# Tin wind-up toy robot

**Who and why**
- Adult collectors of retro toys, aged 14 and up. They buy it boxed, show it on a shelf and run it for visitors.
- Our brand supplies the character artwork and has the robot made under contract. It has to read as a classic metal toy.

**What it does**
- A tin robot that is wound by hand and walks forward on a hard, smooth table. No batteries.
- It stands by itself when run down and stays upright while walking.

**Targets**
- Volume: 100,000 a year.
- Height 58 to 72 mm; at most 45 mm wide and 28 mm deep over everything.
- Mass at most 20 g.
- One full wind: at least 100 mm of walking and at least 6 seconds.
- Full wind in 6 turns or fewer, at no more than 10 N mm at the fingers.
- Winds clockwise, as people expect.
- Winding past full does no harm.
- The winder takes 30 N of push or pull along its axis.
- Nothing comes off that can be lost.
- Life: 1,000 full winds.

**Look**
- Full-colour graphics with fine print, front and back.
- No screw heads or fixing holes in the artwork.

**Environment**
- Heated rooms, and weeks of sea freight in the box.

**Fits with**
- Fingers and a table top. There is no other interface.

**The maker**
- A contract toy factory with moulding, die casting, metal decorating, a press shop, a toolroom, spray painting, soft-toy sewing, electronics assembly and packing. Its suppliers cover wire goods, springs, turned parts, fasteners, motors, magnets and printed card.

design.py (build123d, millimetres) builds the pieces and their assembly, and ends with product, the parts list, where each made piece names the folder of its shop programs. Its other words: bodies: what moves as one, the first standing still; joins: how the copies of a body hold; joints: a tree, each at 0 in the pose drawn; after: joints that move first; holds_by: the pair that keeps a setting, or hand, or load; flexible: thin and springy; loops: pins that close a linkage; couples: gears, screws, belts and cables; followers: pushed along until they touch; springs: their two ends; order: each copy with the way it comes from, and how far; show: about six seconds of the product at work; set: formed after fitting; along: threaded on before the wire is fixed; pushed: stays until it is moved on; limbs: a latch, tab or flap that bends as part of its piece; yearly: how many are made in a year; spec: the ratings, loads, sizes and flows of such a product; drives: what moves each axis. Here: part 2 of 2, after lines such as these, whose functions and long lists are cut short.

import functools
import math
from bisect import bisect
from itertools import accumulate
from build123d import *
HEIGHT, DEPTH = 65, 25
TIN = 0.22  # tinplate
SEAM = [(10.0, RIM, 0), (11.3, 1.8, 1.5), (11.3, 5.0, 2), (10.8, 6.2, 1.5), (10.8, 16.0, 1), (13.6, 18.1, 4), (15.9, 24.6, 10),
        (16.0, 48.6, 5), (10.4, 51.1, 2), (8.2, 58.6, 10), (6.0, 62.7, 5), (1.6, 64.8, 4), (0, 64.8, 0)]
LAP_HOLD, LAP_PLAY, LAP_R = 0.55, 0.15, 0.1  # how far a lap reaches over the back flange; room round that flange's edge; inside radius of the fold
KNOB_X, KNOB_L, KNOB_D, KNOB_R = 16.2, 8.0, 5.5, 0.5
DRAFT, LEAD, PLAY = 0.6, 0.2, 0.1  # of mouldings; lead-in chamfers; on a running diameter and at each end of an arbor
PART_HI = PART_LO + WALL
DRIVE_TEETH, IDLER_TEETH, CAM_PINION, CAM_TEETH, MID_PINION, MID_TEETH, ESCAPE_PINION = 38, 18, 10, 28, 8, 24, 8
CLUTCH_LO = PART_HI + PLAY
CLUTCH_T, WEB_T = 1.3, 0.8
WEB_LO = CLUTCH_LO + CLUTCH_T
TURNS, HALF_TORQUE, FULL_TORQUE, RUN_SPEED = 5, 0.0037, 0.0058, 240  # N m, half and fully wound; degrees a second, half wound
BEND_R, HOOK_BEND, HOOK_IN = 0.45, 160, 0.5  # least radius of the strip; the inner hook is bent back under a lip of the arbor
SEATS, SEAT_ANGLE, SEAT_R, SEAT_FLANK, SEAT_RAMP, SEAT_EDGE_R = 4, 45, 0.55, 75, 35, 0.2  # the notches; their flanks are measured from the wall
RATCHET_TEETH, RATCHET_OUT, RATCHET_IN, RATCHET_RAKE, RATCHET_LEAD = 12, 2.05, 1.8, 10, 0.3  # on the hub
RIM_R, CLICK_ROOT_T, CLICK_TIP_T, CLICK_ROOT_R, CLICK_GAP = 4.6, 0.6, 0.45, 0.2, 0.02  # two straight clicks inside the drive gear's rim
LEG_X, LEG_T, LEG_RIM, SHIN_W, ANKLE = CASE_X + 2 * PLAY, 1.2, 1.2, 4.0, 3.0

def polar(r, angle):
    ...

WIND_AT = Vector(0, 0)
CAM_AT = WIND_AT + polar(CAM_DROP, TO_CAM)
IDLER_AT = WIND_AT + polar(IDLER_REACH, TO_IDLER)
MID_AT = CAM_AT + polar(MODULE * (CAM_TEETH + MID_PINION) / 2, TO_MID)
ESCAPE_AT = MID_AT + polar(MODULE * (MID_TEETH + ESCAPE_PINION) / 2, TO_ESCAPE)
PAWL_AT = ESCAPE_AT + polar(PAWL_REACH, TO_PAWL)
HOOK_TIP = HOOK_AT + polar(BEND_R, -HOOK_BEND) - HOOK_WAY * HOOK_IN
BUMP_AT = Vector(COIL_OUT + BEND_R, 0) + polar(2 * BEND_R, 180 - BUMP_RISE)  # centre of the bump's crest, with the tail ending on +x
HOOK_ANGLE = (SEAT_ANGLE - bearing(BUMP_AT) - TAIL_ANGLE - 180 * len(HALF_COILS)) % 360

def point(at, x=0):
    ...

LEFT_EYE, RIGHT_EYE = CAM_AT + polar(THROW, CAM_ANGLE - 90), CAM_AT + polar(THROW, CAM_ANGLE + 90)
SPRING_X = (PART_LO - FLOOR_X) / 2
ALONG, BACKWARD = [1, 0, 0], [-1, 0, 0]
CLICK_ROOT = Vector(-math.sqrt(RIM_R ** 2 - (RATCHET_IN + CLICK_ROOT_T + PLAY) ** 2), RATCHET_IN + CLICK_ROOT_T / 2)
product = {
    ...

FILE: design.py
    "joints": [
        {"name": "run", "type": "hinge", "on": "body", "moves": "drive gear", "at": point(WIND_AT), "axis": ALONG, "after": {"wind": 360 * TURNS}},
        {"name": "wind", "type": "hinge", "on": "drive gear", "moves": "winding shaft", "at": point(WIND_AT), "axis": BACKWARD, "holds_by": ["click 1", "Clutch hub-1"]},
        {"name": "idler", "type": "hinge", "on": "body", "moves": "idler", "at": point(IDLER_AT, WEB_LO), "axis": BACKWARD},
        {"name": "cams", "type": "hinge", "on": "body", "moves": "cam shaft", "at": point(CAM_AT), "axis": ALONG},
        {"name": "intermediate", "type": "hinge", "on": "body", "moves": "intermediate gear", "at": point(MID_AT), "axis": BACKWARD},
        {"name": "escape", "type": "hinge", "on": "body", "moves": "escape wheel", "at": point(ESCAPE_AT, SPRING_X), "axis": ALONG},
        {"name": "pawl", "type": "hinge", "on": "body", "moves": "pawl", "at": point(PAWL_AT, SPRING_X), "axis": ALONG, "range": [-20, 20]},  # the teeth force 6 degrees each way, and it flies on into the gaps
        {"name": "left step", "type": "hinge", "on": "cam shaft", "moves": "left leg", "at": point(LEFT_EYE, LEG_X + LEG_T / 2), "axis": ALONG},
        {"name": "right step", "type": "hinge", "on": "cam shaft", "moves": "right leg", "at": point(RIGHT_EYE, -LEG_X - LEG_T / 2), "axis": ALONG},
    ],
    # The spring motor, as torque at the drive gear: half wound and fully wound
    # Its fixed part is the case, its moving part the mainspring's hub, which pushes the drive gear through the clicks
    "drives": [{"joint": "run", "by": ["Spring case-1", "Drive gear-1"], "rated": HALF_TORQUE, "peak": FULL_TORQUE, "speed": RUN_SPEED}],
    "loops": [
        {"between": ["left leg", "winding shaft"], "type": "slot", "at": point(WIND_AT, LEG_X + LEG_T / 2), "axis": ALONG, "along": [0, *tuple(-LEFT_EYE.normalized())[:2]]},
        {"between": ["right leg", "winding shaft"], "type": "slot", "at": point(WIND_AT, -LEG_X - LEG_T / 2), "axis": ALONG, "along": [0, *tuple(-RIGHT_EYE.normalized())[:2]]},
    ],
    # Pivots, teeth, eccentrics, the mainspring and its arbor get a trace of plastic-safe grease, which is not drawn
    "couples": [
        {"follows": "idler", "drive": "run", "ratio": DRIVE_TEETH / IDLER_TEETH, "between": ["Idler-1", "Drive gear-1"]},
        {"follows": "cams", "drive": "idler", "ratio": IDLER_TEETH / CAM_PINION, "between": ["Cam shaft-1", "Idler-1"]},
        {"follows": "intermediate", "drive": "cams", "ratio": CAM_TEETH / MID_PINION, "between": ["Intermediate gear-1", "Cam shaft-1"]},
        {"follows": "escape", "drive": "intermediate", "ratio": MID_TEETH / ESCAPE_PINION, "between": ["Escape wheel-1", "Intermediate gear-1"]},
    ],
    "limbs": [
        {"name": name, "of": "Drive gear-1", "box": [[x0, y0, PART_HI], [x1, y1, WEB_LO + PLAY]], "at": point(CLICK_ROOT * side, CLUTCH_LO + CLUTCH_T / 2), "axis": ALONG, "range": [0, 6]}
        for name, side in (("click 1", 1), ("click 2", -1))
        for (x0, x1), (y0, y1) in [(sorted([side * CLICK_ROOT.X, side * PLAY]), sorted([side * (RATCHET_IN - PLAY), side * (RATCHET_IN + CLICK_ROOT_T + PLAY)]))]
    ],
    "followers": [
        {"joint": "pawl", "between": ["Pawl-1", "Escape wheel-1"], "pushed": True},
        {"joint": "click 1", "between": ["click 1", "Clutch hub-1"], "toward": -1},
        {"joint": "click 2", "between": ["click 2", "Clutch hub-1"], "toward": -1},
    ],
    "springs": [{"copy": "Mainspring-1", "from": ["body", point(polar(BUMP_AT.length + BEND_R, SEAT_ANGLE), SPRING_X)],
                 "to": ["winding shaft", point(HOOK_TIP.rotate(Axis.Z, HOOK_ANGLE), SPRING_X)]}],
    "order": [
        {"group": "arbor", "steps": [
            {"put": ["Clutch hub-1"]},
            {"put": ["Winding shaft-1"], "from": ALONG, "travel": 12},
            {"put": ["Mainspring-1"], "from": BACKWARD, "travel": 8},  # slack and in the open, over the arbor's nose, its hook in the wide pocket
        ]},
        {"group": "motor", "steps": [
            {"put": ["Spring case-1"]},
            {"put": ["@arbor"], "from": ALONG, "travel": 15},  # wound into a sleeve and pushed out of it into the chamber; the bump finds its own notch
            {"put": ["Escape wheel-1"], "from": ALONG, "travel": 12},
            {"put": ["Pawl-1"], "from": ALONG, "travel": 12},
            {"put": ["Intermediate gear-1"], "from": ALONG, "travel": 12},
            {"put": ["Partition-1"], "from": ALONG, "travel": 25},
            {"put": ["Drive gear-1"], "from": ALONG, "travel": 25},
            {"put": ["Idler-1"], "from": ALONG, "travel": 25},
            {"put": ["Cam shaft-1"], "from": ALONG, "travel": 30},
            {"put": ["Gear case-1"], "from": ALONG, "travel": 25},
            {"put": ["Left leg-1"], "from": ALONG, "travel": 28},
            {"put": ["Right leg-1"], "from": BACKWARD, "travel": 16},
            {"put": ["Eccentric-1"], "from": ALONG, "travel": 18},
            {"put": ["Eccentric-2"], "from": BACKWARD, "travel": 12},
            {"put": ["Knob-1"], "from": ALONG, "travel": 10},
        ]},
        {"group": "chassis", "steps": [{"put": ["Cradle-1"]}, {"put": ["@motor"], "from": [0, 0, 1], "travel": 20}]},
        {"put": ["Back shell-1"]},
        {"put": ["@chassis"], "from": [0, -1, 0], "travel": 20},
        {"put": ["Front shell-1"], "from": [0, -1, 0], "travel": 20},
    ],
    "show": [
        {"move": {"wind": 360}, "seconds": 1},
        {"move": {"run": 319}, "seconds": 5, "steady": True},
    ],
    "spec": {
        "size": [max(x for x, _, _ in SEAM) + LAP_PLAY + TIN + KNOB_X + KNOB_L, DEPTH, HEIGHT],
        "grams": 15,
        "loads": [{"on": "Knob-1", "newtons": 30, "way": ALONG, "at": point(WIND_AT, KNOB_X + KNOB_L)}],
        "work": [{"drive": "run", "by": "spring", "out": "cams", "travel": 360 * DRIVE_TEETH / CAM_PINION, "newtons": 0.15, "rated": 1000 * HALF_TORQUE}],
    },
}
